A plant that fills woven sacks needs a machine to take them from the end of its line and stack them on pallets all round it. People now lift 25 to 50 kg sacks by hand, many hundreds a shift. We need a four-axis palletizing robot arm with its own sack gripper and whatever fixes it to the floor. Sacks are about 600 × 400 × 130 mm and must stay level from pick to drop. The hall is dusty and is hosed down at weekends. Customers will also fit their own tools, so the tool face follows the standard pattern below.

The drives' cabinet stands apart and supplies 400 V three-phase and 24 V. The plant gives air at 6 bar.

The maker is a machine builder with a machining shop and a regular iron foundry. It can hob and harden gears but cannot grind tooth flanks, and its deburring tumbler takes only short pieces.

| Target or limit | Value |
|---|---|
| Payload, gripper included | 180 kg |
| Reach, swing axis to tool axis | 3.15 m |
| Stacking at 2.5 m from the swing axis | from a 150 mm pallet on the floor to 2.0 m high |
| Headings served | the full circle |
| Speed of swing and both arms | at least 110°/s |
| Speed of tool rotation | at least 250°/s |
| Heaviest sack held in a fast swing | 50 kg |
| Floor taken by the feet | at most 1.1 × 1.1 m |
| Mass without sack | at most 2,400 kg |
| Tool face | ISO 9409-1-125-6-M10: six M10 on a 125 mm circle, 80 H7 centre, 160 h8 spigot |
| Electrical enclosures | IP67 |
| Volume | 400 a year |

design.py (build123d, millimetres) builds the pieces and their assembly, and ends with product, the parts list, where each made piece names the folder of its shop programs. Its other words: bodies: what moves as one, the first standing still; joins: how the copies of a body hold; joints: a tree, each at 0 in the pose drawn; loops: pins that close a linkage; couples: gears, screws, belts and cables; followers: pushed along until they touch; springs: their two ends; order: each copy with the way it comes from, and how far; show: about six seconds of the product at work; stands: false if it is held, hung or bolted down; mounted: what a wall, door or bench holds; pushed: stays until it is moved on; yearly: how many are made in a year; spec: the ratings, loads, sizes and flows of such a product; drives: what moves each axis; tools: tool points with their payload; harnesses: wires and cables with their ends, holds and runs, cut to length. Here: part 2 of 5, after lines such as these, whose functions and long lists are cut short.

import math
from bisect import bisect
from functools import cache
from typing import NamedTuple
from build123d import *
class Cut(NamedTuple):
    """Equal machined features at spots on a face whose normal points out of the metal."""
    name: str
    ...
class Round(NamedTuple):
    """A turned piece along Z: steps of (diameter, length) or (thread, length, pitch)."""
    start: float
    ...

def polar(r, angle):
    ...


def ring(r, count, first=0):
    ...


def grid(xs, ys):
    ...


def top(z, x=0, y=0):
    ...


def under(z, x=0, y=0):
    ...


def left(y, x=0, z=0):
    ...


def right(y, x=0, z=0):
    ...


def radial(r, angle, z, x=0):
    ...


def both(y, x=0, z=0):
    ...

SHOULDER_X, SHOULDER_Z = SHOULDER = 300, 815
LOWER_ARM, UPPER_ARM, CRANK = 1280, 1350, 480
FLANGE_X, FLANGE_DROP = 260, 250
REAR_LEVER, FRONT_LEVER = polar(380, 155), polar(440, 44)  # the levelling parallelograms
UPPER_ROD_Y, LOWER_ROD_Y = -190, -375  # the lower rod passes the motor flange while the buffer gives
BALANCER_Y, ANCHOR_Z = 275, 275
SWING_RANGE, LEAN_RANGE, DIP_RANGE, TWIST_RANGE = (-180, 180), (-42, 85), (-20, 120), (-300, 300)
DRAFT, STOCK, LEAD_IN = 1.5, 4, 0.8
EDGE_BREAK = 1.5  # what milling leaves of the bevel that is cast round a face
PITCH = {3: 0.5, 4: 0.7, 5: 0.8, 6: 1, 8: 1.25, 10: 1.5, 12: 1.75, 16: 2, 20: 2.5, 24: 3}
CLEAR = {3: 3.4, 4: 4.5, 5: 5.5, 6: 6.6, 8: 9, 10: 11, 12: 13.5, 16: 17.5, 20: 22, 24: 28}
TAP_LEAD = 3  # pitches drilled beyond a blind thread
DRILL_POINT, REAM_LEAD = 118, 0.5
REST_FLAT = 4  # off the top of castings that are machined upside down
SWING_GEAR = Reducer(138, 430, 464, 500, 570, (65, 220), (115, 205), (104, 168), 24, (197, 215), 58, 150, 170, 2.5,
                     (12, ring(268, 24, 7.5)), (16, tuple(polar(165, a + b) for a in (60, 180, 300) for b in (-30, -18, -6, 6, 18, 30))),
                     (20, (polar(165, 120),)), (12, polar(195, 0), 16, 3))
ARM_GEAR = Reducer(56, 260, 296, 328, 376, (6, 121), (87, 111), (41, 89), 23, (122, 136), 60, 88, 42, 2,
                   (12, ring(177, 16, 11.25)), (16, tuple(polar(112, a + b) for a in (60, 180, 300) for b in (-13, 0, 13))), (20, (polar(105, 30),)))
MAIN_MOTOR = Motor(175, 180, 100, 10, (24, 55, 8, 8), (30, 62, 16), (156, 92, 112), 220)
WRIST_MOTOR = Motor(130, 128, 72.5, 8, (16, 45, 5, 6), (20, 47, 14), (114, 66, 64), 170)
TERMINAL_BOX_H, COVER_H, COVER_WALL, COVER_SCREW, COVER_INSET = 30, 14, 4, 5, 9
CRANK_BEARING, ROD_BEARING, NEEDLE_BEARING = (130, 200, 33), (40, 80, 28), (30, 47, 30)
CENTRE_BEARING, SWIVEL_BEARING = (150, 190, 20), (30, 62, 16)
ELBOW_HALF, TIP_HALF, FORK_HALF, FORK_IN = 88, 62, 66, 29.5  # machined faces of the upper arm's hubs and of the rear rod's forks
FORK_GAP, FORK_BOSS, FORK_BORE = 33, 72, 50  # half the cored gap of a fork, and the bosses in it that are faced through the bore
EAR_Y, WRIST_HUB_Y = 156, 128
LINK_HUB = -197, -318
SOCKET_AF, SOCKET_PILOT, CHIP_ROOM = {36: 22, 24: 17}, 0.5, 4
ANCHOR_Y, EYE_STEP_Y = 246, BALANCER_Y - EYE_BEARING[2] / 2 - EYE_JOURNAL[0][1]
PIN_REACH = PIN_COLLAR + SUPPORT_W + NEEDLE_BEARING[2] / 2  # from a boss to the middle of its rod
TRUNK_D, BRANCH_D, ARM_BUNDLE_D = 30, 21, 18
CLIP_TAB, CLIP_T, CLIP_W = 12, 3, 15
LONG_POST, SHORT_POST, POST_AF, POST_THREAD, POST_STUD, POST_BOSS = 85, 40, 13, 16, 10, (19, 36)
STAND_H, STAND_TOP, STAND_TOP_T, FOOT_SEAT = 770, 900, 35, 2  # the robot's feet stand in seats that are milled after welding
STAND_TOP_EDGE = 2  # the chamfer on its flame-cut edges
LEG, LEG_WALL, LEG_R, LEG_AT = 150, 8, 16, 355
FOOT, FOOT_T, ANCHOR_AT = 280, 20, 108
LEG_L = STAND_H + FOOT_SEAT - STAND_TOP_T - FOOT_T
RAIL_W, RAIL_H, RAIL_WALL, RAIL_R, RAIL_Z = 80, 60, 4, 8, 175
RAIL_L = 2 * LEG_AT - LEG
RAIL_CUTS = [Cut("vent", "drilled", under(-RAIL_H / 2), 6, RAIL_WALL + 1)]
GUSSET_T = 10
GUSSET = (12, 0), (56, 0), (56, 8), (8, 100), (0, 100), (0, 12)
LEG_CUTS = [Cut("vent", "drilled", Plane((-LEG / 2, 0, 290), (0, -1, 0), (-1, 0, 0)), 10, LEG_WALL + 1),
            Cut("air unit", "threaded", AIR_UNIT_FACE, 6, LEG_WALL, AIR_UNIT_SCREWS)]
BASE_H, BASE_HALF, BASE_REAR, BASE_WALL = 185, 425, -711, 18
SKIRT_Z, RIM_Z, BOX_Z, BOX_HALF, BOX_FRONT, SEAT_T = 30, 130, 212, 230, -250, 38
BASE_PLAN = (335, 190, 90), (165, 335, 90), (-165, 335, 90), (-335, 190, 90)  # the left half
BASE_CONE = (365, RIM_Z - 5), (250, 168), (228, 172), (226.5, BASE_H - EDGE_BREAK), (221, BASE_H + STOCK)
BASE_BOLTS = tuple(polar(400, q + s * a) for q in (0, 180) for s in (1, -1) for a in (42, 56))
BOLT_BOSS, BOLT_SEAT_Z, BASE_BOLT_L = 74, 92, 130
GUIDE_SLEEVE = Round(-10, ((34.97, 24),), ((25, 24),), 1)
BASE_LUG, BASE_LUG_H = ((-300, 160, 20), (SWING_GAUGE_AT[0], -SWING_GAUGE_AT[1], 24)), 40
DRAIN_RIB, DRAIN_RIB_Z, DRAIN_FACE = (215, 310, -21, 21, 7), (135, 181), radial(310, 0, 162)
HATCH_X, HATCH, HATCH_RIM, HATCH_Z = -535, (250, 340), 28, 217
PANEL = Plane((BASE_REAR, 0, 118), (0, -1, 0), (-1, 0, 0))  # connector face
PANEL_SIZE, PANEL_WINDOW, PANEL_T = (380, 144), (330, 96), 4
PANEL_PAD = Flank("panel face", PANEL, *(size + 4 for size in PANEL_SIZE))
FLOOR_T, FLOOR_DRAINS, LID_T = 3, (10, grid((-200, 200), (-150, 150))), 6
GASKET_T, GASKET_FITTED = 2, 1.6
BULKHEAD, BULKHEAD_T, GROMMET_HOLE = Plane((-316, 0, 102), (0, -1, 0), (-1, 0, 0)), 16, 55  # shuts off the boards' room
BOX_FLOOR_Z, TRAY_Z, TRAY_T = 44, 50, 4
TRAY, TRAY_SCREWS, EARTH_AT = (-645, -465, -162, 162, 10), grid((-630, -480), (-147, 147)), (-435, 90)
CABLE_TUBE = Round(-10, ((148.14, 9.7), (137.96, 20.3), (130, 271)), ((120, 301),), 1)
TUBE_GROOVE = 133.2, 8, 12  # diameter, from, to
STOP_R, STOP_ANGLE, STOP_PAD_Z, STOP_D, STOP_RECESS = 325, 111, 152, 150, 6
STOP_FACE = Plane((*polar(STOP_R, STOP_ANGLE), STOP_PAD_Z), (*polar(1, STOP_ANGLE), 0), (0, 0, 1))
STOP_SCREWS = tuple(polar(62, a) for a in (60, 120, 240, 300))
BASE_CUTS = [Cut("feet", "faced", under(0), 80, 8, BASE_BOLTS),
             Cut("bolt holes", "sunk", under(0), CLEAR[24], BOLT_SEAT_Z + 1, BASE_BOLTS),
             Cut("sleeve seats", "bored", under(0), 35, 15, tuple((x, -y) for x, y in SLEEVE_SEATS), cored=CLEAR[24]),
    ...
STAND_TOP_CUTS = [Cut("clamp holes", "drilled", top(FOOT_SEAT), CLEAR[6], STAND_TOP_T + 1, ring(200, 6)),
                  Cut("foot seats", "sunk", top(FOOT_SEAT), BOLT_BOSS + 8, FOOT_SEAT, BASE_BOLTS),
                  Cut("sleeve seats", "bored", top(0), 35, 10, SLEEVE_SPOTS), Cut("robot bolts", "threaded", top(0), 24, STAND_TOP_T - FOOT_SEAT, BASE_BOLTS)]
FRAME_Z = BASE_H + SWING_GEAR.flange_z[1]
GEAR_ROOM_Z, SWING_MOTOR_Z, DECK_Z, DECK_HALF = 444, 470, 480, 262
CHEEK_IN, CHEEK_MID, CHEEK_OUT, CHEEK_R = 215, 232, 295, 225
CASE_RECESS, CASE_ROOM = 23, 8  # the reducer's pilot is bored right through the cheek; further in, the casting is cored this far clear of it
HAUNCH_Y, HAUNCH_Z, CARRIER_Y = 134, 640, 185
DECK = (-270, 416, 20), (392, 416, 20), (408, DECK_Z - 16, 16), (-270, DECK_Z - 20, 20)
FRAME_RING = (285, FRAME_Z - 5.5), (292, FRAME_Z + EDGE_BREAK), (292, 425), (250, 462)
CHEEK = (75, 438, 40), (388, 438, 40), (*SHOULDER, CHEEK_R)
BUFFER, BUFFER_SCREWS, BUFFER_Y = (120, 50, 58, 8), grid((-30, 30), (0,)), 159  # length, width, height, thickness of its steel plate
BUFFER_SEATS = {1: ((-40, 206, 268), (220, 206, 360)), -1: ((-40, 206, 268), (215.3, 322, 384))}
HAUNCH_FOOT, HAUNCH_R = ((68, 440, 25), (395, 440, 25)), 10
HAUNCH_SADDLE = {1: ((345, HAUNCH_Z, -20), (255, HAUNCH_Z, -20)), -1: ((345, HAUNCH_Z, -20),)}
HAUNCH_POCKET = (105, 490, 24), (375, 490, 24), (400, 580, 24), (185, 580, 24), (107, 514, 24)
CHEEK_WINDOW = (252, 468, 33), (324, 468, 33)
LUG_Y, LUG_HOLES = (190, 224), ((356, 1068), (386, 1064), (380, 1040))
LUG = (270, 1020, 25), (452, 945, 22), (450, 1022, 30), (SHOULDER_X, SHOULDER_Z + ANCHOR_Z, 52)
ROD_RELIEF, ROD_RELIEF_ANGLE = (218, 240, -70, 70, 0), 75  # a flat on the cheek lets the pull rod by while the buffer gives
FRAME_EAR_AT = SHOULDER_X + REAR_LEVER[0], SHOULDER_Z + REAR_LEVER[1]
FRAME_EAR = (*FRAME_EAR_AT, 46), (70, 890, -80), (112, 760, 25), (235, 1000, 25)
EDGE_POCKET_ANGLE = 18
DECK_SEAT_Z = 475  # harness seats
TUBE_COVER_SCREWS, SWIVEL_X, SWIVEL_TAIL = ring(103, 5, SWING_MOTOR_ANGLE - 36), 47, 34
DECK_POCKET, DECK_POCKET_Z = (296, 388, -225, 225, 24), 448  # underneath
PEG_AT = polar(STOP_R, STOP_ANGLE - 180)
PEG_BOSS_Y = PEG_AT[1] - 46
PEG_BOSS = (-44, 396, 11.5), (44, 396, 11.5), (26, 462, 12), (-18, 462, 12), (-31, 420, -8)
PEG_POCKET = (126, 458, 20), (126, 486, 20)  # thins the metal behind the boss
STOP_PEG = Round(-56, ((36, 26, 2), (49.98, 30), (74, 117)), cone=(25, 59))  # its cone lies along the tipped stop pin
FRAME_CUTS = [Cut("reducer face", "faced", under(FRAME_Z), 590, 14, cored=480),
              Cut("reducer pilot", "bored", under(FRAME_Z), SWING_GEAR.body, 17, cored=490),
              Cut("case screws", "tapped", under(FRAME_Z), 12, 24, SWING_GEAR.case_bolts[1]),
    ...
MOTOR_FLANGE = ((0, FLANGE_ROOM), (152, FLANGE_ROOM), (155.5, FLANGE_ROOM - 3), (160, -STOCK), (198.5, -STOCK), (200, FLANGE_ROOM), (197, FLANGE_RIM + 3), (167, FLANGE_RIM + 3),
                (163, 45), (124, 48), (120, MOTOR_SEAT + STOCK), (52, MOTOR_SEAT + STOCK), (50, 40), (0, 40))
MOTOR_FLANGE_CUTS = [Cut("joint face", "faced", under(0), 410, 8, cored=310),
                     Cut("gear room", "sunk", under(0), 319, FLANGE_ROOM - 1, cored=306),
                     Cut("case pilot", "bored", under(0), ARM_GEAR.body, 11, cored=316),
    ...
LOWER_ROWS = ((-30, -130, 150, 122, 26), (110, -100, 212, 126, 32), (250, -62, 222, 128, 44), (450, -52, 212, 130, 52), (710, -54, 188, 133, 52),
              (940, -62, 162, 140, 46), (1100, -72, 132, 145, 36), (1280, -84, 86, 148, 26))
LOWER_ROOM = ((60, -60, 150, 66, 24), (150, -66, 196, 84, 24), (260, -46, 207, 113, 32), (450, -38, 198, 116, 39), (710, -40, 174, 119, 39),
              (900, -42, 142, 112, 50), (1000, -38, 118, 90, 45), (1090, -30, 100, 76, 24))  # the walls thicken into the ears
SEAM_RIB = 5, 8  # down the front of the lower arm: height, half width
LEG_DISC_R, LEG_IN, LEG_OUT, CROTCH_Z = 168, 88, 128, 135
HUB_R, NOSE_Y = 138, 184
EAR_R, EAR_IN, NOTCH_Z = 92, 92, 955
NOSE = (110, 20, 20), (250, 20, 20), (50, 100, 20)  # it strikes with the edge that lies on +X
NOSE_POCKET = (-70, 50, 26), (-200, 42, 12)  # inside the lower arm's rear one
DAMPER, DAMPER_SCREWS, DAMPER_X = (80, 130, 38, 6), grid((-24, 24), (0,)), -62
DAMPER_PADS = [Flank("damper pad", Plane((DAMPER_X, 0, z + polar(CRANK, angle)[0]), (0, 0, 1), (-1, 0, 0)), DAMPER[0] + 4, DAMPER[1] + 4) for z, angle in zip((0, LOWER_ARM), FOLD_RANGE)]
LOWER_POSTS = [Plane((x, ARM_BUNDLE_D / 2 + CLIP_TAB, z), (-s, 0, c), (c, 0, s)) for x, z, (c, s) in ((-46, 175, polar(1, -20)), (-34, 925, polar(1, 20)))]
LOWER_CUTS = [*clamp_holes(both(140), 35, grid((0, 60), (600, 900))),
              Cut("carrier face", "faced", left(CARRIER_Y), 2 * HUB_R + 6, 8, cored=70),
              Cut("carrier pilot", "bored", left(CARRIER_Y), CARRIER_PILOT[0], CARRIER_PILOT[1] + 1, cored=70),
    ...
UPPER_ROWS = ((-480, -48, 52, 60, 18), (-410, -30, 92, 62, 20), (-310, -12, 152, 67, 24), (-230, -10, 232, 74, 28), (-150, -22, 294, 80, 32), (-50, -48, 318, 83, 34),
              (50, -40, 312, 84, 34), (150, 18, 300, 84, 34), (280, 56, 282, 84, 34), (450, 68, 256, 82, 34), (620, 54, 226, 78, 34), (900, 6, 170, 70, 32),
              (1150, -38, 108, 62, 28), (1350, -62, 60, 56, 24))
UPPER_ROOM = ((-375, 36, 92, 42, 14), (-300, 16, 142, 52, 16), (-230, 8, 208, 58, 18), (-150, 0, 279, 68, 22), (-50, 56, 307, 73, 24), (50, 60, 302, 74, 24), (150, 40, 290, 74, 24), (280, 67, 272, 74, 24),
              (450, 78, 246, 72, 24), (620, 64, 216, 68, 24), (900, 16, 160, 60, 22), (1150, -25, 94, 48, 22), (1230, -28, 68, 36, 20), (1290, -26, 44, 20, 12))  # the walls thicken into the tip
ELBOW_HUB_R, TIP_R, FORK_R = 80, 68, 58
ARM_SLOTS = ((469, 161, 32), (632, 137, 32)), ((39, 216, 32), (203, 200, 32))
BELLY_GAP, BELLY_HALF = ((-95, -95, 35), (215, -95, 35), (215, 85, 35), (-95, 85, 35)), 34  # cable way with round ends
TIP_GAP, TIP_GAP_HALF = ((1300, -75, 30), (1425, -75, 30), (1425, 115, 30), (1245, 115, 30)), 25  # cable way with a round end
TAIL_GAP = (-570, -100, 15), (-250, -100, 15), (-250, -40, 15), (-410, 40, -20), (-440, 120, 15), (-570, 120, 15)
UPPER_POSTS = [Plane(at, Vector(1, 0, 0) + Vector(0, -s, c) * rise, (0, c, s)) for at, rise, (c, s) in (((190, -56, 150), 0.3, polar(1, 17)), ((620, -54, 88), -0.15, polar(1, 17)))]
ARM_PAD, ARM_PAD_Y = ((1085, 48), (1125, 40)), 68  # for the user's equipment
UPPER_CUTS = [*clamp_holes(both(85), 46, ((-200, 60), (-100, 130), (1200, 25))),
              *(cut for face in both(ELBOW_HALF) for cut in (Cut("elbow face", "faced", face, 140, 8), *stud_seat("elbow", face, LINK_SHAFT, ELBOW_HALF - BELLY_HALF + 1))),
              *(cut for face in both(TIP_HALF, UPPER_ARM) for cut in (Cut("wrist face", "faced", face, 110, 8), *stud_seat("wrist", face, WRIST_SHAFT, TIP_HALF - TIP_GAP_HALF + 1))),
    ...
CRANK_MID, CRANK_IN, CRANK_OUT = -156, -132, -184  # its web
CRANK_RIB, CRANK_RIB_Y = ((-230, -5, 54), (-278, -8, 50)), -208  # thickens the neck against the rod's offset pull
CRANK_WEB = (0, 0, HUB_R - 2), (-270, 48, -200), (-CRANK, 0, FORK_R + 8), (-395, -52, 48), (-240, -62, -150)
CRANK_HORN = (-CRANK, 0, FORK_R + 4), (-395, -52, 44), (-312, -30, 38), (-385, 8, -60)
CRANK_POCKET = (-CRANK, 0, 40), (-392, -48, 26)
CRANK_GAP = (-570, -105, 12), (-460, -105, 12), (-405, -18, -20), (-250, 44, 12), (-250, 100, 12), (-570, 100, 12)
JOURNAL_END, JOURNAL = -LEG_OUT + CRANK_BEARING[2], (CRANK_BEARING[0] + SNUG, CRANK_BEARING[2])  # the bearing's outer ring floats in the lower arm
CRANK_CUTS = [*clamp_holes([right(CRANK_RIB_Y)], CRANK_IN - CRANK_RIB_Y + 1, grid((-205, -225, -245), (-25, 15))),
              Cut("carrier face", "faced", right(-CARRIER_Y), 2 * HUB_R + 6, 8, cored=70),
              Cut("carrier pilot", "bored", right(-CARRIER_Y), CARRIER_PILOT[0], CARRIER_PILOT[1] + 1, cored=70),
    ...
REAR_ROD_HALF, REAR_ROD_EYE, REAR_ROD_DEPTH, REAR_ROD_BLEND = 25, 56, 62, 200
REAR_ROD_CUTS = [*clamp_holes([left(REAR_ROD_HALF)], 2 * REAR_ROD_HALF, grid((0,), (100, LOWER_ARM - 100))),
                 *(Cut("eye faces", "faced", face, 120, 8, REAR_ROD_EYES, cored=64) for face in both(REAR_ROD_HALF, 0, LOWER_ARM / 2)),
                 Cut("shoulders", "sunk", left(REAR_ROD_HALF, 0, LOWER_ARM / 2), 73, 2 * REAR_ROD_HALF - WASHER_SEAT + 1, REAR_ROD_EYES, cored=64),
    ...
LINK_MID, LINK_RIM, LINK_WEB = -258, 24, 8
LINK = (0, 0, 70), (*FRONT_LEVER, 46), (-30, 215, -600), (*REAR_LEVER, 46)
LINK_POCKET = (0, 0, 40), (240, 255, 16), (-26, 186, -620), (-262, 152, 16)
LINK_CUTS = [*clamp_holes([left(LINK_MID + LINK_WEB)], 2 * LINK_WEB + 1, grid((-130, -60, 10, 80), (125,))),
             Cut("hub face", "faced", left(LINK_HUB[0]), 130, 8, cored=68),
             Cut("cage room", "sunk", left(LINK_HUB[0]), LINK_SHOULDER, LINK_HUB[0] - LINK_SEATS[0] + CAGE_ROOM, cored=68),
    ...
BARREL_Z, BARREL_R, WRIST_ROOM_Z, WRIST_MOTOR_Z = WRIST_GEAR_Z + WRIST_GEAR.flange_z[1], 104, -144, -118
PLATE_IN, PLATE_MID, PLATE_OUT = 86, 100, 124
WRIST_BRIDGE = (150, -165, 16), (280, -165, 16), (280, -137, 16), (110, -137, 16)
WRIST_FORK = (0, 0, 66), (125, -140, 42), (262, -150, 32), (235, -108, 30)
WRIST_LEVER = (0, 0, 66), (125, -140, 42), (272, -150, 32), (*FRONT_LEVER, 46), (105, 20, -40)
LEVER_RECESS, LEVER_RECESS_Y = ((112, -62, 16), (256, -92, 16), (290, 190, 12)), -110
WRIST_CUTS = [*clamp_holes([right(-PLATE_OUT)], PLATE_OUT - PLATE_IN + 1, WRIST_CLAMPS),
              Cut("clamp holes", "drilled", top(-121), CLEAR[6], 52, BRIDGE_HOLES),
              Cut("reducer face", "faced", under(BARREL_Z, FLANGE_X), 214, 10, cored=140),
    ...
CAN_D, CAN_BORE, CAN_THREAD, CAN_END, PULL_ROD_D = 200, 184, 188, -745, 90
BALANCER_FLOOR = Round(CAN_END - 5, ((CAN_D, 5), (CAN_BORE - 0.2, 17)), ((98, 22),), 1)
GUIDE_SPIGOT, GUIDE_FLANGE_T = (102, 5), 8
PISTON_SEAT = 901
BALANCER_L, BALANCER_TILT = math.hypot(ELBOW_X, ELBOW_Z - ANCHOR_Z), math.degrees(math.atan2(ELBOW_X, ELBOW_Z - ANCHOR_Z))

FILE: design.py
SPRING_SEAT = CAN_END + BALANCER_FLOOR.outside[1][1]
SPRING_FITTED = PISTON_SEAT - BALANCER_L - SPRING_SEAT
INNER_FITTED = SPRING_FITTED - 2 * GUIDE_FLANGE_T

# ---------------------------------------------------------------- swing stop: a pin that the frame's peg tips to either side
# The pin holds the drive's peak torque without yielding; in a crash at speed it bends, as the weakest part, and is replaced.
STOP_BOSS_D, STOP_H, STOP_FLANGE_T, STOP_POCKET_D = 100, 65, 18, 41
STOP_PIN_D, STOP_PIVOT_Z, STOP_PIVOT_D, STOP_PIVOT_L, STOP_TILT = 40, 30, 20, 90, 23
STOP_PIN = Round(-20, ((STOP_PIN_D, 150),), edge=2)
STOP_PIN_CUTS = [Cut("pivot", "reamed", radial(STOP_PIN_D / 2, 0, 0), STOP_PIVOT_D + 0.1, STOP_PIN_D + 1)]
STOP_BLOCK = Round(0, ((STOP_D - 0.1, STOP_FLANGE_T), (STOP_BOSS_D, STOP_H - STOP_FLANGE_T)), ((STOP_POCKET_D, STOP_H),), cone=(4, 4))
STOP_BLOCK_CUTS = [Cut("screw holes", "drilled", top(STOP_FLANGE_T), CLEAR[12], STOP_FLANGE_T + 1, STOP_SCREWS),
                   Cut("pivot", "reamed", radial(STOP_BOSS_D / 2, 0, STOP_PIVOT_Z), STOP_PIVOT_D - 0.03, STOP_BOSS_D + 1)]
STOP_BEDS = [Cut("bed of the tipped pin", "sunk", Plane(Pos(0, 0, STOP_PIVOT_Z) * Rot(side * STOP_TILT, 0, 0) * Pos(0, side * (STOP_POCKET_D - STOP_PIN_D - 0.4) / 2, 48)),
                 STOP_POCKET_D, 72, cored=20) for side in (1, -1)]
STOP_PEG_CUTS = [Cut("tommy hole", "drilled", radial(37, 0, 38), 20, 75)]

# ---------------------------------------------------------------- electrics
POWER_AT, SIGNAL_AT, TOOL_AT, AIR_AT, BUTTONS_AT = (-50, 0), (10, -22), (-105, 0), (-142, 0), (102, 12)  # on the panel
POWER_CUTOUT, POWER_FLANGE, POWER_SCREWS = (36, 82), (46, 114), grid((-16, 16), (-51.5, 51.5))  # size 16B
ROUND_SOCKETS = {"signal": (25, 30, 22), "tool": (16, 20, 14), "air": (16, 20, 18)}  # thread, hexagon, length in front
BRAKE_BOARD, BRAKE_BOARD_HOLES, BUTTON_SPOTS, BUTTON_D = (104, 60), grid((-46, 46), (-24, 24)), grid((-30, -10, 10, 30), (16,)), 10
MEASURE_BOARD, MEASURE_BOARD_HOLES, MEASURE_AT = (100, 150), grid((-44, 44), (-69, 69)), (-555, -82)
BOARD_T, STANDOFF, STANDOFF_D, STANDOFF_THREAD = 1.6, 12, 4.2, 5
GUARD, GUARD_T, GUARD_SLOT, GUARD_SCREWS = (120, 36), 10, (80, 20), grid((-52, 52), (0,))  # the buttons lie sunk in it
GUARD_AT = BUTTONS_AT[0], BUTTONS_AT[1] + BUTTON_SPOTS[0][1]
GUARD_CUTS = [Cut("screw holes", "drilled", top(GUARD_T), CLEAR[4], GUARD_T + 1, GUARD_SCREWS)]
BATTERY, BATTERY_AT, BATTERY_SCREWS = (56, 60, 20), (-567, 115), grid((-36, 36), (0,))
TRAY_CUTS = [Cut("battery screws", "threaded", top(TRAY_T, *BATTERY_AT), 4, TRAY_T, BATTERY_SCREWS),
             Cut("standoffs", "drilled", top(TRAY_T, *MEASURE_AT), STANDOFF_D, TRAY_T + 1, MEASURE_BOARD_HOLES)]
PANEL_CUTS = [Cut("socket screws", "threaded", top(PANEL_T, *POWER_AT), 4, PANEL_T, POWER_SCREWS),
              Cut("guard screws", "threaded", top(PANEL_T, *GUARD_AT), 4, PANEL_T, GUARD_SCREWS),
              Cut("standoffs", "drilled", top(PANEL_T, *BUTTONS_AT), STANDOFF_D, PANEL_T + 1, BRAKE_BOARD_HOLES)]
TUBE_COVER_CUTS = [Cut("swivel thread", "threaded", top(LID_T, SWIVEL_X), ROUND_SOCKETS["air"][0], LID_T, pitch=1.5)]
SOCKET_TAIL, POWER_TAIL, RING_TERMINAL_T = 14, 16, 1
POWER_PINS, BRAKE_PINS = (grid((-12, -4, 4, 12), rows) for rows in ((-32, -22, -12, -2), (20,)))
EARTH_PIN, THERMISTOR_PINS = (0, 35), grid((-4, 4), (10,))
BRACKET_Y, BRACKET_T, BRACKET_FOOT = -TRUNK_D / 2 - CLIP_T, 6, 50
BRACKET_CLIPS, BRACKET_KNEE = ((128, 570), (318, 650)), DECK_SEAT_Z + 2 * BRACKET_T
BRACKET = (100, BRACKET_KNEE, 0), (200, BRACKET_KNEE, 0), (165, 545, -20), (322, 632, 16), (318, 652, 16), (120, 572, 18)
BRACKET_CUTS = [Cut("clip screws", "threaded", right(BRACKET_Y - BRACKET_T), 6, BRACKET_T, BRACKET_CLIPS)]

# ---------------------------------------------------------------- gripper, measured from the tool face
UNION_D, UNION_H, UNION_RING_D, UNION_RING_Z, UNION_PORT_Z, UNION_OUT_Z = 160, 85, 230, (-48, -4), -18, -60
PLATE_BOLTS = ring(45, 6)
STAY_T, STAY_PIN_Z = 4, -22
STAY = (-32, 0, 12), (-8, -138, 8), (8, -138, 8), (0, 0, 12)
GRIP_PLATE, GRIP_PLATE_T = (380, 440), 20
GRIP_TOP, GRIP_UNDER = -UNION_H, -UNION_H - GRIP_PLATE_T
PILLOW_X, PILLOW_H, PILLOW_BOLT, ROCKER_Y, ROCKER_D = 165, 36.5, 52.5, 145, 25  # UCP205 pillow blocks
ROCKER_Z = GRIP_UNDER - PILLOW_H
ARM_X, ARM_T, JAW_LEVER = 245, 15, polar(80, 60)
ROCKER = Round(-260, ((ROCKER_D - 0.02, 520),), edge=1)
ROCKER_CUTS = [Cut("cross pins", "drilled", Plane((0, ROCKER_D / 2, 0), (0, 0, 1), (0, 1, 0)), 6, ROCKER_D + 1, grid((-ARM_X, ARM_X), (0,)))]
BAR_D, BAR_L, BAR_Y, BAR_Z = 22, 570, 72, (-100, -195)
ARM_HUB_R = 25
PLAIN_ARM = (0, 0, ARM_HUB_R), (50, -108, -30), (BAR_Y, BAR_Z[1], 20), (BAR_Y, BAR_Z[0], 22)
LEVER_ARM = (*PLAIN_ARM, (27, 0, -10), (*JAW_LEVER, 15))
SWING_ARM_CUTS = [Cut("shaft bore", "bored", top(ARM_T / 2), ROCKER_D + 0.2, ARM_T, cored=ROCKER_D - 0.6),
                  Cut("cross pin", "drilled", Plane((-ARM_HUB_R, 0, 0), (0, 1, 0), (-1, 0, 0)), 6, 2 * ARM_HUB_R + 14),
                  Cut("cylinder pivot", "threaded", top(ARM_T / 2, *JAW_LEVER), 10, ARM_T)]
TINE_D, TINE_BEND, TINE_TOP, TINE_Z, TINE_TIP, TINE_CHAMFER = 12, 25, -86, -280, -110, 2  # bright-drawn rod
TINE_X = tuple(76 * (k - 3.5) for k in range(8))
BAR_CUTS = [Cut("tine holes", "drilled", top(BAR_D / 2), TINE_D + 0.2, BAR_D + 1, grid(TINE_X, (0,)))]
RAM_X, RAM_Y, RAM_Z = ARM_X + ARM_T / 2 + 10.1, ROCKER_Y + JAW_LEVER[0], ROCKER_Z + JAW_LEVER[1]
RAM_SQUARE, RAM_BODY, RAM_BORE, RAM_ROD, RAM_STROKE, RAM_EYE_W, RAM_PIN = 75, (25, 215), 63, 16, 80, 20, 12
RAM_BLOCK, RAM_BLOCK_SCREWS = (55, ARM_X + ARM_T / 2, 30, 26), grid((70, 176), (0,))  # from, to, width, height
RAM_BLOCK_CUTS = [Cut("screw holes", "drilled", top(RAM_BLOCK[3]), CLEAR[10], RAM_BLOCK[3] + 1, RAM_BLOCK_SCREWS),
                  Cut("pivot thread", "tapped", Plane((RAM_BLOCK[1], 0, RAM_Z - GRIP_TOP), (0, 1, 0), (1, 0, 0)), 10, 18)]
PRESS_X, PRESS_BODY, PRESS_BORE, PRESS_STROKE, PRESS_YOKE_T, PRESS_RODS = 100, (48, 112, 112.5), 32, 75, 12, (-34, 0, 34)
PRESS_ROD, PRESS_GAP, PRESS_OUT = 16, 10, 47.5  # the pad meets the sack with stroke to spare
PRESS_YOKE_Z = -PRESS_BODY[2] - PRESS_GAP - PRESS_OUT
PRESS_SCREWS, PRESS_PORTS, PAD_SCREWS = grid((-10, 10), (-46, 46)), grid((12,), (-22, 22)), grid((0,), (-20, 20))
PRESS_ELBOW = 28
PAD, PAD_T, PAD_LIP = (180, 270), 3, 18
SIDE_Y, SIDE_T, SIDE_FLANGE, SIDE_SCREWS = 197, 4, 34, grid((-26, 26), (177,))
SIDE_PLATE = (-55, -8, 0), (-55, -108, -10), (-215, -118, 10), (-215, -205, 10), (215, -205, 10), (215, -118, 10), (55, -108, -10), (55, -8, 0)
VALVE_POSTS, VALVE_PLATE_T = ((-14, 152), (14, 152), (0, 120)), 6  # on the side of the wrist motor, and measured from its flange
VALVE_PLATE = (0, 120, 13), (18, 152, 13), (44, 250, -30), (140, 268, 10), (140, 290, 10), (-10, 290, 10), (-18, 152, 13)
MANIFOLD, VALVE_X, VALVE_SCREWS = (-22, 190, 256, 286, 34), (10, 118), grid((48, 80), (271,))  # from, to, bottom, top, depth
VALVE, COIL, VALVE_PLUG_X, VALVE_AIR_X = (58, 82), (44, 40), 158, 178
VALVE_PLATE_CUTS = [Cut("valve screws", "threaded", top(VALVE_PLATE_T), 4, VALVE_PLATE_T, VALVE_SCREWS)]
GRIP_PLATE_CUTS = [Cut("union pilot", "bored", top(0), 50, GRIP_PLATE_T, cored=44),
                   Cut("union screws", "drilled", top(0), CLEAR[10], GRIP_PLATE_T + 1, PLATE_BOLTS),
                   Cut("pillow blocks", "threaded", top(0), 10, GRIP_PLATE_T, grid((-PILLOW_X, PILLOW_X), [s * ROCKER_Y + b for s in (1, -1) for b in (-PILLOW_BOLT, PILLOW_BOLT)])),
                   Cut("cylinder blocks", "threaded", top(0), 10, GRIP_PLATE_T, tuple((s * x, -s * RAM_Y) for s in (1, -1) for x, _ in RAM_BLOCK_SCREWS)),
                   Cut("clamp cylinders", "drilled", top(0), CLEAR[6], GRIP_PLATE_T + 1, tuple((s * PRESS_X + x, y) for s in (1, -1) for x, y in PRESS_SCREWS)),
                   Cut("clamp ports", "drilled", top(0), 18, GRIP_PLATE_T + 1, tuple((s * (PRESS_X + x), y) for s in (1, -1) for x, y in PRESS_PORTS)),
                   Cut("side plates", "threaded", top(0), 6, GRIP_PLATE_T, tuple((x, s * y) for s in (1, -1) for x, y in SIDE_SCREWS))]
SACK, SACK_R = (600, 386, 125.5), 58
SACK_Z = ROCKER_Z + TINE_Z + TINE_D / 2


# ================================================================ features
def tangents(circles):
    """The straight spans of a belt that runs counter-clockwise round circles (x, y, radius)."""
    spans = []
    for (x0, y0, r0), (x1, y1, r1) in zip(circles, (*circles[1:], circles[0])):
        heading = math.atan2(y1 - y0, x1 - x0) - math.asin((r1 - r0) / math.hypot(x1 - x0, y1 - y0))
        out = Vector(math.sin(heading), -math.cos(heading))
        spans.append([Vector(x0, y0) + out * r0, Vector(x1, y1) + out * r1])
    return spans


def belt(circles):
    """The face inside such a belt; a negative radius stands for a hollow corner at that point, filleted."""
    spans = tangents([(x, y, max(r, 0)) for x, y, r in circles])
    for k, (_, _, r) in enumerate(circles):
        if r < 0:
            before, after = ((b - a).normalized() for a, b in (spans[k - 1], spans[k]))
            setback = -r * math.tan(math.radians(before.get_angle(after) / 2))
            spans[k - 1][1], spans[k][0] = spans[k - 1][1] - before * setback, spans[k][0] + after * setback
    with BuildLine() as line:
        for (a, b), (c, _) in zip(spans, (*spans[1:], spans[0])):
            Line(a, b)
            if (c - b).length > 1e-6:
                TangentArc(b, c, tangent=b - a)
    return Face(line.wire())


def oblong(x0, x1, y0, y1, r):
    return (x0 + r, y0 + r, r), (x1 - r, y0 + r, r), (x1 - r, y1 - r, r), (x0 + r, y1 - r, r)


def centred(width, height, r):
    return oblong(-width / 2, width / 2, -height / 2, height / 2, r)


def grown(circles, by):
    return tuple((x, y, r + by) for x, y, r in circles)


def swung(circles, angle):
    c, s = polar(1, angle)
    return tuple((x * c - y * s, x * s + y * c, r) for x, y, r in circles)


def pad(face, circles, height, edge=0, draft=DRAFT):
    """A drafted pad on a face, with its far edge rounded; one circle gives a boss."""
    with BuildPart() as part:
        if len(circles) == 1:
            x, y, r = circles[0]
            with Locations((x, y, height / 2)):
                Cone(r, r - height * math.tan(math.radians(draft)), height)
        else:
            with BuildSketch():
                add(belt(circles))
            extrude(amount=height, taper=draft)
        if edge:
            fillet(part.faces().sort_by(Axis.Z)[-1].edges(), edge)
    return face.location * part.part


def bevelled(boss, face):
    """A pad whose stock is bevelled to below the face that is milled on it, so that the cut leaves no square edge."""
    with BuildPart() as part:
        add(boss)
        chamfer(part.faces().sort_by(Axis(face.origin, face.z_dir))[-1].edges(), STOCK + EDGE_BREAK)
    return part.part


def slab(circles, y0, y1, edge=0, draft=DRAFT):
    """A side outline (x, z, radius), drawn from y0 toward y1."""
    if y1 < y0:
        return pad(right(y0), circles, y0 - y1, edge, draft)
    return pad(left(y0), [(x, -z, r) for x, z, r in reversed(circles)], y1 - y0, edge, draft)


def twin(circles, y0, y1, edge=0, mid=0, draft=DRAFT):
    """The two slabs that meet at a parting."""
    return [slab(circles, mid, y0, edge, draft), slab(circles, mid, y1, edge, draft)]


def faced_bosses(circles, half):
    """A boss to each side of the parting, with its bevelled stock."""
    return [bevelled(boss, face) for boss, face in zip(twin(circles, half + STOCK, -half - STOCK), both(half))]


def peg(face, d, length):
    """A plain cylinder that stands on a face, or goes into it if the length is negative."""
    return Solid.make_cylinder(d / 2, abs(length), face.offset(min(length, 0)))


def block(x0, x1, y0, y1, z0, z1):
    return Solid.make_box(x1 - x0, y1 - y0, z1 - z0, top(z0, x0, y0))


def spun(points):
    """A closed profile (radius, z) revolved about Z."""
    with BuildPart() as part:
        revolve(Face(Wire.make_polygon([(r, 0, z) for r, z in points])), Axis.Z)
    return part.part


def tube(bore, outside, z0, z1):
    return spun([(bore / 2, z0), (outside / 2, z0), (outside / 2, z1), (bore / 2, z1)])


def even(rows, count):
    """Rows at even steps, on curves that pass through the given ones without overshooting."""
    rates = [[(v - u) / (b[0] - a[0]) for u, v in zip(a, b)] for a, b in zip(rows, rows[1:])]
    slopes = [rates[0], *([2 * p * q / (p + q) if p * q > 0 else 0 for p, q in zip(a, b)] for a, b in zip(rates, rates[1:])), rates[-1]]
    for i in range(count):
        s = rows[0][0] + (rows[-1][0] - rows[0][0]) * i / (count - 1)
        k = min(bisect([row[0] for row in rows], s), len(rows) - 1) - 1
        h = rows[k + 1][0] - rows[k][0]
        t = (s - rows[k][0]) / h
        yield [(1 + 2 * t) * (1 - t) ** 2 * a + t * (1 - t) ** 2 * h * p + t * t * (3 - 2 * t) * b + t * t * (t - 1) * h * q
               for a, b, p, q in zip(rows[k], rows[k + 1], slopes[k], slopes[k + 1])]


@cache
def beam(rows, upright, count, crown=4):
    """A box beam with round corners, lofted along X or Z; its edges are crowned toward the parting at y = 0."""
    sections = []
    for s, low, high, half, r in even(rows, count):
        lean = half * math.tan(math.radians(crown))
        with BuildLine() as line:
            for a, b, way in ((low, high, 1), (high, low, -1)):
                start, first, second, end = Vector(a, 0), Vector(a + way * lean, -way * half), Vector(b - way * lean, -way * half), Vector(b, 0)
                turns = [[corner + (other - corner).normalized() * r * share for other, share in ((before, 1), (before, 0.42), (after, 0.42), (after, 1))]
                         for before, corner, after in ((start, first, second), (first, second, end))]
                Line(start, turns[0][0])
                Bezier(*turns[0])
                Line(turns[0][-1], turns[1][0])
                Bezier(*turns[1])
                Line(turns[1][-1], end)
        sections.append((top(s) if upright else Plane((s, 0, 0), (0, 0, 1), (1, 0, 0))) * Face(line.wire()))
    with BuildPart() as part:
        loft(sections)
    return part.part


def tap_drill(cut):
    return round(cut.d - (cut.pitch or PITCH[cut.d]), 2)


def cutter(cut):
    """What a feature takes away."""
    r, z = cut.d / 2, -cut.depth
    point = lambda radius, at: [(radius, at), (0, at - radius / math.tan(math.radians(DRILL_POINT / 2)))]
    if cut.kind == "faced":
        return peg(Plane.XY, cut.d, cut.depth)
    if cut.kind == "bored" or cut.edge:
        edge = cut.edge or LEAD_IN
        return spun([(0, 0), (r + edge, 0), (r, -edge), (r, z), (0, z)])
    if cut.kind == "drilled":
        return spun([(0, 0), (r, 0), *point(r, z)])
    if cut.kind == "reamed":
        return spun([(0, 0), (r, 0), (r, z), (r - 0.1, z), *point(r - 0.1, z - REAM_LEAD)])
    if cut.kind == "tapped":
        core = tap_drill(cut) / 2
        return spun([(0, 0), (r, 0), (r, z), (core, z), *point(core, z - TAP_LEAD * (cut.pitch or PITCH[cut.d]))])
    return peg(Plane.XY, cut.d, z)


def machine(cuts):
    """Takes the machined features out of the part that is being built."""
    if cuts:
        add([cut.face.location * Pos(x, y) * tool for cut, tool in zip(cuts, map(cutter, cuts)) for x, y in cut.spots], mode=Mode.SUBTRACT)


def flatten(flanks):
    """Takes the stock off pads of the part that is being built."""
    add([face.location * block(-width / 2 - STOCK, width / 2 + STOCK, -height / 2 - STOCK, height / 2 + STOCK, 0, STOCK + 1) for _, face, width, height in flanks], mode=Mode.SUBTRACT)


def post_boss(face):
    """The boss on the inside of a wall that a harness post is screwed into."""
    r, height = POST_BOSS
    return pad(face.offset(-height), [(0, 0, r)], height, 2, 10)


def contour(shape, inner=False, reliefs=True):
    """The line (radius, z) of a turned piece's outside or bore, with its chamfers and thread reliefs."""
    steps, way = (shape.inside, -1) if inner else (shape.outside, 1)
    blind = inner and sum(s[1] for s in steps) < sum(s[1] for s in shape.outside)
    sizes = [-math.inf, *(way * s[0] for s in steps), math.inf if blind else -math.inf]
    line, z = [], shape.start
    for k, (d, length, *pitch) in enumerate(steps):
        r, ends = d / 2, []
        for other, at, inward in ((sizes[k], z, 1), (sizes[k + 2], z + length, -1)):
            edge = 0.75 * pitch[0] if pitch else shape.edge
            if way * d - other > 2 * edge:
                ends.append([(r - way * edge, at), (r, at + inward * edge)])
            elif pitch and reliefs and not inner:
                ends.append([(r - edge, at), (r - edge, at + 2 * inward * pitch[0]), (r, at + 2 * inward * pitch[0])])
            else:
                ends.append([(r, at)])
        line += [p for p in ends[0] + ends[1][::-1] if p not in line[-1:]]
        z += length
    if shape.cone and not inner:
        line[-2:] = (r, z - shape.cone[1]), (r - shape.cone[0], z)
    return line


def turned(shape, cuts=()):
    outside, inside = contour(shape), contour(shape, True)
    if not inside or inside[-1][1] < outside[-1][1]:
        inside += [(0, inside[-1][1] if inside else shape.start), (0, outside[-1][1])]
    with BuildPart() as part:
        add(spun(outside + inside[::-1]))
        machine(cuts)
    return part.part


def end_of(shape):
    return shape.start + sum(step[1] for step in shape.outside)


def noses(low, high):
    """The two noses of a hub, which reach the buffers a degree past each end of its range."""
    (front, *_), (rear, *_) = BUFFER_SEATS[1]
    return swung(NOSE, front + high + 1), swung([(x, -z, r) for x, z, r in reversed(NOSE)], rear + low - 1)


# ================================================================ castings
def base_plan():
    return (*BASE_PLAN, *((x, -y, r) for x, y, r in reversed(BASE_PLAN)))


@cache
def base_body():
    with BuildPart() as part:
        add(pad(top(SKIRT_Z), base_plan(), RIM_Z - SKIRT_Z, 16, 2))
        add(spun([(0, BASE_CONE[0][1]), *BASE_CONE, (0, BASE_CONE[-1][1])]))
        add(pad(top(SKIRT_Z), oblong(BASE_REAR + 2, BOX_FRONT, -BOX_HALF, BOX_HALF, 34), BOX_Z - SKIRT_Z, 14))
        add(bevelled(pad(PANEL.offset(-12), centred(PANEL_PAD.width, PANEL_PAD.height, 10), 12 + STOCK), PANEL))
        add(bevelled(pad(top(BOX_Z - 1, HATCH_X), grown(centred(*HATCH, 12), HATCH_RIM), HATCH_Z + STOCK + 1 - BOX_Z, draft=5), top(HATCH_Z)))
        add([pad(top(RIM_Z), [(x, side * y, r) for x, y, r in BASE_LUG], BOX_Z + BASE_LUG_H - RIM_Z, 8, 2) for side in (1, -1)])
        add(pad(top(DRAIN_RIB_Z[0]), oblong(*DRAIN_RIB), DRAIN_RIB_Z[1] - DRAIN_RIB_Z[0], 4, 2))
        add(bevelled(pad(STOP_FACE.offset(-29), [(0, 0, 86)], 29 + STOP_RECESS + STOCK, draft=5), STOP_FACE))
        add(pad(under(STOP_PAD_Z + 24, *polar(STOP_R, STOP_ANGLE)), [(0, 0, STOP_D / 2 - 3)], 24 - STOCK, draft=3), mode=Mode.SUBTRACT)
        add([pad(under(SKIRT_Z, *spot), [(0, 0, BOLT_BOSS / 2)], SKIRT_Z + STOCK, draft=3) for spot in BASE_BOLTS])
        add([pad(under(RIM_Z + 1, *spot), [(0, 0, 22)], RIM_Z + 1 - BOLT_SEAT_Z - STOCK, draft=3) for spot in BASE_BOLTS], mode=Mode.SUBTRACT)
    return part.part


@cache
def base_room():
    """The ribbed hollow with its cable way, and the boards' room with its hatch and connector window."""
    inner, seat_z = BOX_HALF - BASE_WALL - 2, BASE_H - SEAT_T - 3
    with BuildPart() as part:
        add(pad(top(SKIRT_Z - 1), grown(base_plan(), -BASE_WALL), RIM_Z - BASE_WALL - SKIRT_Z, 10, 2))
        add(spun([(0, RIM_Z - 30), (345, RIM_Z - 30), (235, seat_z), (0, seat_z)]))
        add(pad(top(SKIRT_Z - 1), oblong(BASE_REAR + BASE_WALL, BOX_FRONT - BASE_WALL, -inner, inner, 16), BOX_Z - BASE_WALL - SKIRT_Z, 10, 2))
        for y in (-1, 1):
            add(pad(under(seat_z + 2, 0, y * (inner + 7)), centred(840, 32, 3), seat_z, draft=2), mode=Mode.SUBTRACT)
            add([pad(under(seat_z + 2, x, y * 325), centred(24, 200, 3), seat_z, draft=2) for x in (-110, 110)], mode=Mode.SUBTRACT)
        add([pad(under(RIM_Z, *spot), [(0, 0, BOLT_BOSS / 2 + 12)], RIM_Z, draft=2) for spot in BASE_BOLTS], mode=Mode.SUBTRACT)
        wall = BULKHEAD.origin.X
        for x, z in ((BASE_REAR, BOX_FLOOR_Z), (wall, BOX_Z)):
            add(block(x, wall + BULKHEAD_T, -inner - 7, inner + 7, 0, z), mode=Mode.SUBTRACT)
        add([pad(top(BOX_FLOOR_Z, *spot), [(0, 0, 13)], TRAY_Z - BOX_FLOOR_Z, draft=10) for spot in (*TRAY_SCREWS, EARTH_AT)], mode=Mode.SUBTRACT)
        add(peg(BULKHEAD.offset(1), GROMMET_HOLE - 2 * STOCK, -BULKHEAD_T - 2))
        add(pad(top(BOX_Z - 25, HATCH_X), centred(*HATCH, 14), 60, draft=2))
        add(pad(top(seat_z - 5), [(0, 0, 64)], 80, draft=2))
        add(pad(PANEL.offset(-30), centred(*PANEL_WINDOW, 12), 40))
    return part.part


def make_base():
    with BuildPart() as part:
        add(base_body())
        add(base_room(), mode=Mode.SUBTRACT)
        machine(BASE_CUTS)
        flatten([PANEL_PAD])
    return part.part


def haunch(side):
    """The ledge inside a cheek, with a slanted seat for each of its buffers."""
    back = BUFFER[2] + HAUNCH_R - (CHEEK_MID - BUFFER_Y) * math.tan(math.radians(DRAFT))
    front, rear = (shifted(swung([(x, way * back, HAUNCH_R) for x in (r - BUFFER[0] / 2 - 2, end)][::way], angle), SHOULDER) for way, (angle, r, end) in zip((-1, 1), BUFFER_SEATS[side]))
    return *HAUNCH_FOOT, *front, *HAUNCH_SADDLE[side], *rear

@cache
def frame_body():
    with BuildPart() as part:
        add(spun([(0, FRAME_RING[0][1]), *FRAME_RING, (0, FRAME_RING[-1][1])]))
        add(Part() + twin(oblong(-320, 320, FRAME_Z - 11.5, 520, 10), -320, 320), mode=Mode.INTERSECT)
        add(twin(DECK, -DECK_HALF, DECK_HALF, 8))
        for side in (1, -1):
            add(twin(CHEEK, side * CHEEK_IN, side * CHEEK_OUT, 14, side * CHEEK_MID)[0])
            add(slab(CHEEK, side * CHEEK_MID, side * CHEEK_OUT, 22))
            add(slab(haunch(side), side * CHEEK_MID, side * HAUNCH_Y, 3))
        add(slab(shifted(swung(oblong(*ROD_RELIEF), ROD_RELIEF_ANGLE), SHOULDER), CHEEK_OUT + 1, CHEEK_IN - 1), mode=Mode.SUBTRACT)
        add(slab(shifted(PEG_BOSS, (PEG_AT[0], 0)), -CHEEK_MID, PEG_BOSS_Y, 5))
        add(slab(LUG, LUG_Y[1], LUG_Y[0], 6))
        split(bisect_by=top(sum(LUG[-1][1:]) - REST_FLAT), keep=Keep.BOTTOM)
        add(bevelled(slab([(SHOULDER_X, SHOULDER_Z + ANCHOR_Z, 44)], LUG_Y[1] - 2, ANCHOR_Y + STOCK, draft=5), left(ANCHOR_Y)))
        add(slab(FRAME_EAR, -CHEEK_MID, 8 - CHEEK_OUT, 14))
        add(bevelled(slab([(*FRAME_EAR_AT, 32)], 12 - CHEEK_OUT, LOWER_ROD_Y + PIN_REACH - STOCK, draft=4), right(LOWER_ROD_Y + PIN_REACH)))
    return part.part


@cache
def frame_rooms():
    """The gear room under the deck, and the pockets and openings of deck and cheeks."""
    with BuildPart() as gear_room:
        add(pad(top(FRAME_Z - 20), [(0, 0, SWING_GEAR.body / 2 - 3)], GEAR_ROOM_Z - FRAME_Z + 20, 5))
        add(pad(top(GEAR_ROOM_Z - 1), [(0, 0, 70)], 45))
        add(pad(top(GEAR_ROOM_Z - 1), [(0, 0, CENTRE_BEARING[1] / 2 - STOCK)], 13))
    cheeks = [pad(top(FRAME_Z - 20), oblong(*DECK_POCKET), DECK_POCKET_Z - FRAME_Z + 20, 10), slab(PEG_POCKET, -CHEEK_MID - 4, 20 - CHEEK_OUT, 8)]
    for side in (1, -1):
        cheeks += [slab(HAUNCH_POCKET, side * (HAUNCH_Y - 5), side * (CHEEK_OUT - 28), 10),
                   slab([(*SHOULDER, ARM_GEAR.body / 2 + CASE_ROOM + 1)], side * CARRIER_Y, side * (CHEEK_IN + 2)),
                   slab([(*SHOULDER, ARM_GEAR.body / 2 - 3)], side * (CHEEK_OUT + 1), side * CHEEK_IN),
                   slab(CHEEK_WINDOW, side * (CHEEK_OUT + 1), side * (CHEEK_MID + 2), 6, 2)]
    return gear_room.part, cheeks


def edge_pockets():
    """Cast pockets in the front edges of the cheeks."""
    c, s = polar(1, EDGE_POCKET_ANGLE)
    face = Plane((SHOULDER_X + CHEEK_R * c, 0, SHOULDER_Z + CHEEK_R * s), (0, 1, 0), (c, 0, s))
    return [Cut("edge pockets", "sunk", face, 44, 16, grid((-254, 254), (0,)))]


def make_frame():
    gear_room, cheeks = frame_rooms()
    with BuildPart() as part:
        add(frame_body())
        for room in (gear_room, *cheeks):
            add(room, mode=Mode.SUBTRACT)
        machine(FRAME_CUTS + edge_pockets())
    return part.part


def make_motor_flange():
    with BuildPart() as part:
        add(spun(MOTOR_FLANGE))
        machine(MOTOR_FLANGE_CUTS)
    return part.part


@cache
def lower_arm_body():
    with BuildPart() as part:
        add(beam(LOWER_ROWS, True, 16))
        add(beam(tuple((z, front - 30, front + SEAM_RIB[0], SEAM_RIB[1], 3) for z, _, front, *_ in LOWER_ROWS), True, 16))
        add(twin([(0, 0, LEG_DISC_R)], -LEG_OUT, LEG_OUT, 12))
        add(bevelled(slab([(0, 0, HUB_R)], LEG_OUT - 10, CARRIER_Y + STOCK), left(CARRIER_Y)))
        for nose in noses(*LEAN_RANGE):
            add(slab(nose, LEG_IN, NOSE_Y, 3))
        add(twin([(0, LOWER_ARM, EAR_R + 4)], 4 - EAR_Y, EAR_Y - 4, 16))
        add(faced_bosses([(0, LOWER_ARM, 80)], EAR_Y))
        for _, face, width, height in DAMPER_PADS:
            add(twin(shifted(oblong(-STOCK, 24, -width / 2, width / 2, 4), (DAMPER_X, face.origin.Z)), -height / 2, height / 2, 2))
    return part.part


@cache
def lower_arm_room():
    """The hollow, the gap between the legs and the gap between the ears."""
    with BuildPart() as part:
        add(beam(LOWER_ROOM, True, 16))
        add([post_boss(face) for face in LOWER_POSTS], mode=Mode.SUBTRACT)
        add(twin(oblong(-340, 310, -260, CROTCH_Z, 70), -LEG_IN, LEG_IN, 55))
        add(twin(oblong(-180, 260, NOTCH_Z, LOWER_ARM + 190, 90), -EAR_IN, EAR_IN, 78))
        add(twin([(0, LOWER_ARM, 45)], -EAR_Y - 35, EAR_Y + 35))
        add(slab([(0, 0, 95)], -40, -LEG_OUT - 35))
        add(slab([(0, 0, 96)], 40, CARRIER_Y - 50, 12, 8))
        add(slab([(62, 70, 52), (118, 140, 34)], 40, LEG_OUT - 18, 8, 5))
        add(slab(NOSE_POCKET, LEG_IN - 5, CARRIER_Y - 45, 6, 3))
        add(slab([(0, 0, 40)], 40, CARRIER_Y + 35))
    return part.part


def make_lower_arm():
    with BuildPart() as part:
        add(lower_arm_body())
        add(lower_arm_room(), mode=Mode.SUBTRACT)
        machine(LOWER_CUTS)
        flatten(DAMPER_PADS)
    return part.part


def fork_room(outline):
    """The cored gap of a fork, between its two bosses."""
    with BuildPart() as part:
        add(twin(outline, -FORK_GAP, FORK_GAP, 5))
        add([slab([(-CRANK, 0, FORK_BOSS / 2)], side * (FORK_GAP + 1), side * (FORK_IN - STOCK)) for side in (1, -1)], mode=Mode.SUBTRACT)
    return part.part


@cache
def upper_arm_body():
    with BuildPart() as part:
        add(beam(UPPER_ROWS, False, 24))
        add([slab([(*spot, 19) for spot in ARM_PAD], side * (ARM_PAD_Y - 10), side * ARM_PAD_Y, 2, 15) for side in (1, -1)])
        for x, r, half in ((0, ELBOW_HUB_R, ELBOW_HALF), (UPPER_ARM, TIP_R, TIP_HALF), (-CRANK, FORK_R, FORK_HALF)):
            add(twin([(x, 0, r)], 2 - half, half - 2, 8))
            add(faced_bosses([(x, 0, r - 13)], half))
    return part.part


@cache
def upper_arm_rooms():
    """The hollow with its slots and cable ways, and the gap of the tail fork."""
    with BuildPart() as part:
        add(beam(UPPER_ROOM, False, 20))
        add([post_boss(face) for face in UPPER_POSTS], mode=Mode.SUBTRACT)
        for slot in ARM_SLOTS:
            add(twin(grown(slot, 2), -120, 120))
        add(twin(BELLY_GAP, -BELLY_HALF, BELLY_HALF, 32))
        add(twin(TIP_GAP, -TIP_GAP_HALF, TIP_GAP_HALF, 24))
    return part.part, fork_room(TAIL_GAP)


def make_upper_arm():
    with BuildPart() as part:
        add(upper_arm_body())
        add(upper_arm_rooms(), mode=Mode.SUBTRACT)
        machine(UPPER_CUTS)
    return part.part


@cache
def crank_body():
    with BuildPart() as part:
        add(twin(CRANK_WEB, CRANK_IN, CRANK_OUT, 6, CRANK_MID))
        add(slab(CRANK_RIB, CRANK_OUT + 2, CRANK_RIB_Y, 6, 12))
        add(twin(noses(*DIP_RANGE)[0], CRANK_IN, CRANK_OUT, 3, CRANK_MID))
        add(twin([(0, 0, HUB_R)], CRANK_IN + 1, -CARRIER_Y - STOCK, mid=CRANK_MID))
        add(slab(CRANK_HORN, CRANK_MID, FORK_HALF - 2, 10))
        add(slab([(-CRANK, 0, FORK_R - 13)], FORK_GAP, FORK_HALF + STOCK))
        add(slab([(0, 0, CRANK_BEARING[0] / 2 + 8)], CRANK_IN, JOURNAL_END + STOCK))
        add([slab([(0, 0, 36 + abs(y - CRANK_MID) * math.tan(math.radians(2)))], y, CRANK_MID, draft=2) for y in (-80, -200)], mode=Mode.SUBTRACT)
    return part.part


def crank_rooms():
    """The gap of the fork, and the pocket behind it."""
    return fork_room(CRANK_GAP), slab(CRANK_POCKET, CRANK_OUT - 1, -FORK_HALF, 8, 3)


def make_crank():
    with BuildPart() as part:
        add(crank_body())
        add(crank_rooms(), mode=Mode.SUBTRACT)
        machine(CRANK_CUTS)
        r, width = JOURNAL[0] / 2, JOURNAL[1]
        add(left(JOURNAL_END).location * spun([(r - LEAD_IN, 0), (r, -LEAD_IN), (r, -width), (r + 20, -width), (r + 20, 0)]), mode=Mode.SUBTRACT)
    return part.part


@cache
def rear_rod_body():
    x, neck, eye = REAR_ROD_DEPTH / 2, REAR_ROD_BLEND / 2, REAR_ROD_EYE
    shank = ((0, 0, eye), (x, neck, -REAR_ROD_BLEND), (x, LOWER_ARM - neck, -REAR_ROD_BLEND),
             (0, LOWER_ARM, eye), (-x, LOWER_ARM - neck, -REAR_ROD_BLEND), (-x, neck, -REAR_ROD_BLEND))
    half = REAR_ROD_HALF + STOCK
    with BuildPart() as part:
        add(twin(shank, 2 - REAR_ROD_HALF, REAR_ROD_HALF - 2, 9, draft=4))
        for z in (0, LOWER_ARM):
            add(twin([(0, z, eye - 3)], -half, half))
            add(left(0, 0, z).location * spun([(0, -half), (34, -half), (32.5, 0), (34, half), (0, half)]), mode=Mode.SUBTRACT)
    return part.part


def make_rear_rod():
    with BuildPart() as part:
        add(rear_rod_body())
        machine(REAR_ROD_CUTS)
    return part.part


@cache
def link_body():
    with BuildPart() as part:
        add(twin(LINK, LINK_MID - LINK_RIM, LINK_MID + LINK_RIM, 8, LINK_MID, 3))
        for side in (1, -1):
            add(slab(LINK_POCKET, LINK_MID + side * (LINK_RIM + 1), LINK_MID + side * LINK_WEB, 5, 6), mode=Mode.SUBTRACT)
        add(twin([(0, 0, 60)], LINK_HUB[0] + STOCK, LINK_HUB[1] - STOCK, mid=LINK_MID))
        add(slab([(*FRONT_LEVER, 34)], LINK_MID, UPPER_ROD_Y - PIN_REACH + STOCK, draft=3))
        add(slab([(*REAR_LEVER, 35)], LINK_MID, LOWER_ROD_Y + PIN_REACH - STOCK, draft=3))
        add(left(LINK_MID).location * spun([(0, -70), (36.5, -70), (34, 0), (36.5, 70), (0, 70)]), mode=Mode.SUBTRACT)
    return part.part


def make_link():
    with BuildPart() as part:
        add(link_body())
        machine(LINK_CUTS)
    return part.part


@cache
def wrist_body():
    with BuildPart() as part:
        add(Pos(FLANGE_X, 0) * spun([(0, BARREL_Z - 5), (BARREL_R - 5 - EDGE_BREAK, BARREL_Z - 5), (BARREL_R, BARREL_Z + EDGE_BREAK), (BARREL_R, WRIST_ROOM_Z),
                                     (BARREL_R - 10, WRIST_MOTOR_Z - 8), (82, WRIST_MOTOR_Z - 2), (80, WRIST_MOTOR_Z + 8), (0, WRIST_MOTOR_Z + 8)]))
        add(Part() + twin(oblong(100, 420, BARREL_Z - 7, WRIST_MOTOR_Z + 6, 5), -120, 120), mode=Mode.INTERSECT)
        add(twin(WRIST_BRIDGE, -PLATE_MID, PLATE_MID))
        for side, plate, face in zip((1, -1), (WRIST_FORK, WRIST_LEVER), both(WRIST_HUB_Y)):
            add(twin(plate, side * PLATE_IN, side * PLATE_OUT, 12, side * PLATE_MID, 3))
            inner, outer = twin([(0, 0, 50)], side * (TIP_HALF + 6), side * (WRIST_HUB_Y + STOCK), mid=side * PLATE_MID, draft=3)
            add([inner, bevelled(outer, face)])
        add(slab(LEVER_RECESS, -PLATE_OUT - 1, LEVER_RECESS_Y, 5, 8), mode=Mode.SUBTRACT)
        add(slab([(*FRONT_LEVER, 33)], -PLATE_MID, UPPER_ROD_Y + PIN_REACH - STOCK, draft=3))
        split(bisect_by=top(sum(WRIST_LEVER[3][1:]) - REST_FLAT), keep=Keep.BOTTOM)
    return part.part


@cache
def wrist_rooms():
    """The gear room and the rough bore of the pivot."""
    gear_room = spun([(0, BARREL_Z - 45), (76, BARREL_Z - 45), (75, WRIST_ROOM_Z), (0, WRIST_ROOM_Z)])
    return Pos(FLANGE_X, 0) * gear_room, Part() + twin([(0, 0, 30)], -WRIST_HUB_Y - 30, WRIST_HUB_Y + 30)


def make_wrist_housing():
    with BuildPart() as part:
        add(wrist_body())
        add(wrist_rooms(), mode=Mode.SUBTRACT)
        machine(WRIST_CUTS)
    return part.part


def octagon(motor, inset=0, r=5):
    a, d = motor.square / 2 - inset - r, motor.diagonal / 2 - inset - r
    b = d * math.sqrt(2) - a
    return tuple(c for quarter in range(0, 360, 90) for c in swung(((a, -b, r), (a, b, r)), quarter))


def cover_screws(motor):
    return ring(motor.diagonal / 2 - COVER_INSET, 4, 45)


def cover_cuts(motor):
    return [Cut("rim", "faced", under(0), motor.diagonal + 30, 3, cored=motor.square - 40),
            Cut("screw seats", "sunk", top(COVER_H), 10, 6, cover_screws(motor)),
            Cut("screw holes", "drilled", top(COVER_H - 6), CLEAR[COVER_SCREW], COVER_H - 5, cover_screws(motor))]


def cover_room(motor):
    with BuildPart() as part:
        add(pad(top(-2), octagon(motor, COVER_WALL, 6), COVER_H + 2 - COVER_WALL, 3, 2))
        add([pad(under(COVER_H, *spot), [(0, 0, 8)], COVER_H + 2, draft=2) for spot in cover_screws(motor)], mode=Mode.SUBTRACT)
    return part.part


def cover_body(motor):
    return pad(top(-2), octagon(motor, 0, 10), COVER_H + 2, 6, 2)


def motor_cover(motor):
    with BuildPart() as part:
        add(cover_body(motor))
        add(cover_room(motor), mode=Mode.SUBTRACT)
        machine(cover_cuts(motor))
    return part.part


def make_motor_cover():
    return motor_cover(MAIN_MOTOR)


def make_wrist_motor_cover():
    return motor_cover(WRIST_MOTOR)


# ================================================================ plates and stand
def plate(face, circles, thickness, holes=(), windows=(), cuts=(), edge=0):
    """A flat piece: holes are (diameter, spots), windows are outlines, and edge is the chamfer round both faces."""
    with BuildPart() as part:
        with BuildSketch(face):
            add(belt(circles))
            for d, spots in holes:
                with Locations(*spots):
                    Circle(d / 2, mode=Mode.SUBTRACT)
            for window in windows:
                add(belt(window), mode=Mode.SUBTRACT)
        extrude(amount=thickness)
        if edge:
            chamfer([line for side in part.faces().filter_by(face) for line in side.outer_wire().edges()], edge)
        machine(cuts)
    return part.part


def motor_gasket(motor):
    return plate(Plane.XY, octagon(motor, 0, 10), GASKET_T, [(CLEAR[COVER_SCREW], cover_screws(motor))], [octagon(motor, 16, 6)])


def make_motor_gasket():
    return motor_gasket(MAIN_MOTOR)


def make_wrist_motor_gasket():
    return motor_gasket(WRIST_MOTOR)


def shifted(spots, by):
    return tuple((x + by[0], y + by[1], *rest) for x, y, *rest in spots)


def make_stand_top(edge=STAND_TOP_EDGE):
    return plate(top(FOOT_SEAT - STAND_TOP_T), centred(STAND_TOP, STAND_TOP, 20), STAND_TOP_T, cuts=STAND_TOP_CUTS, edge=edge)


def make_stand_foot():
    return plate(Plane.XY, centred(FOOT, FOOT, 12), FOOT_T, [(CLEAR[20], grid((-ANCHOR_AT, ANCHOR_AT), (-ANCHOR_AT, ANCHOR_AT)))])


def stand_leg(cuts):
    return plate(Plane.XY, centred(LEG, LEG, LEG_R), LEG_L, windows=[grown(centred(LEG, LEG, LEG_R), -LEG_WALL)], cuts=cuts)


def make_stand_leg():
    return stand_leg(LEG_CUTS[:1])


def make_service_leg():
    return stand_leg(LEG_CUTS)


def make_stand_rail():
    section = centred(RAIL_W, RAIL_H, RAIL_R)
    return plate(Plane.YZ.offset(-RAIL_L / 2), section, RAIL_L, windows=[grown(section, -RAIL_WALL)], cuts=RAIL_CUTS)


def make_gusset():
    return plate(right(GUSSET_T / 2), [(x, z, 0) for x, z in GUSSET], GUSSET_T)


# ================================================================ turned pieces
def make_guide_sleeve():
    return turned(GUIDE_SLEEVE)


def make_cable_tube():
    d, z0, z1 = TUBE_GROOVE
    with BuildPart() as part:
        add(turned(CABLE_TUBE))
        add(tube(d, d + 10, z0, z1), mode=Mode.SUBTRACT)
    return part.part


def make_stop_pin():
    return turned(STOP_PIN, STOP_PIN_CUTS)


def make_stop_peg():
    return turned(STOP_PEG, STOP_PEG_CUTS)


def socket_pilot(stud):
    flats = SOCKET_AF[stud.outside[0][0]]
    return Cut("socket pilot", "drilled", top(end_of(stud)), flats + SOCKET_PILOT, flats + CHIP_ROOM)
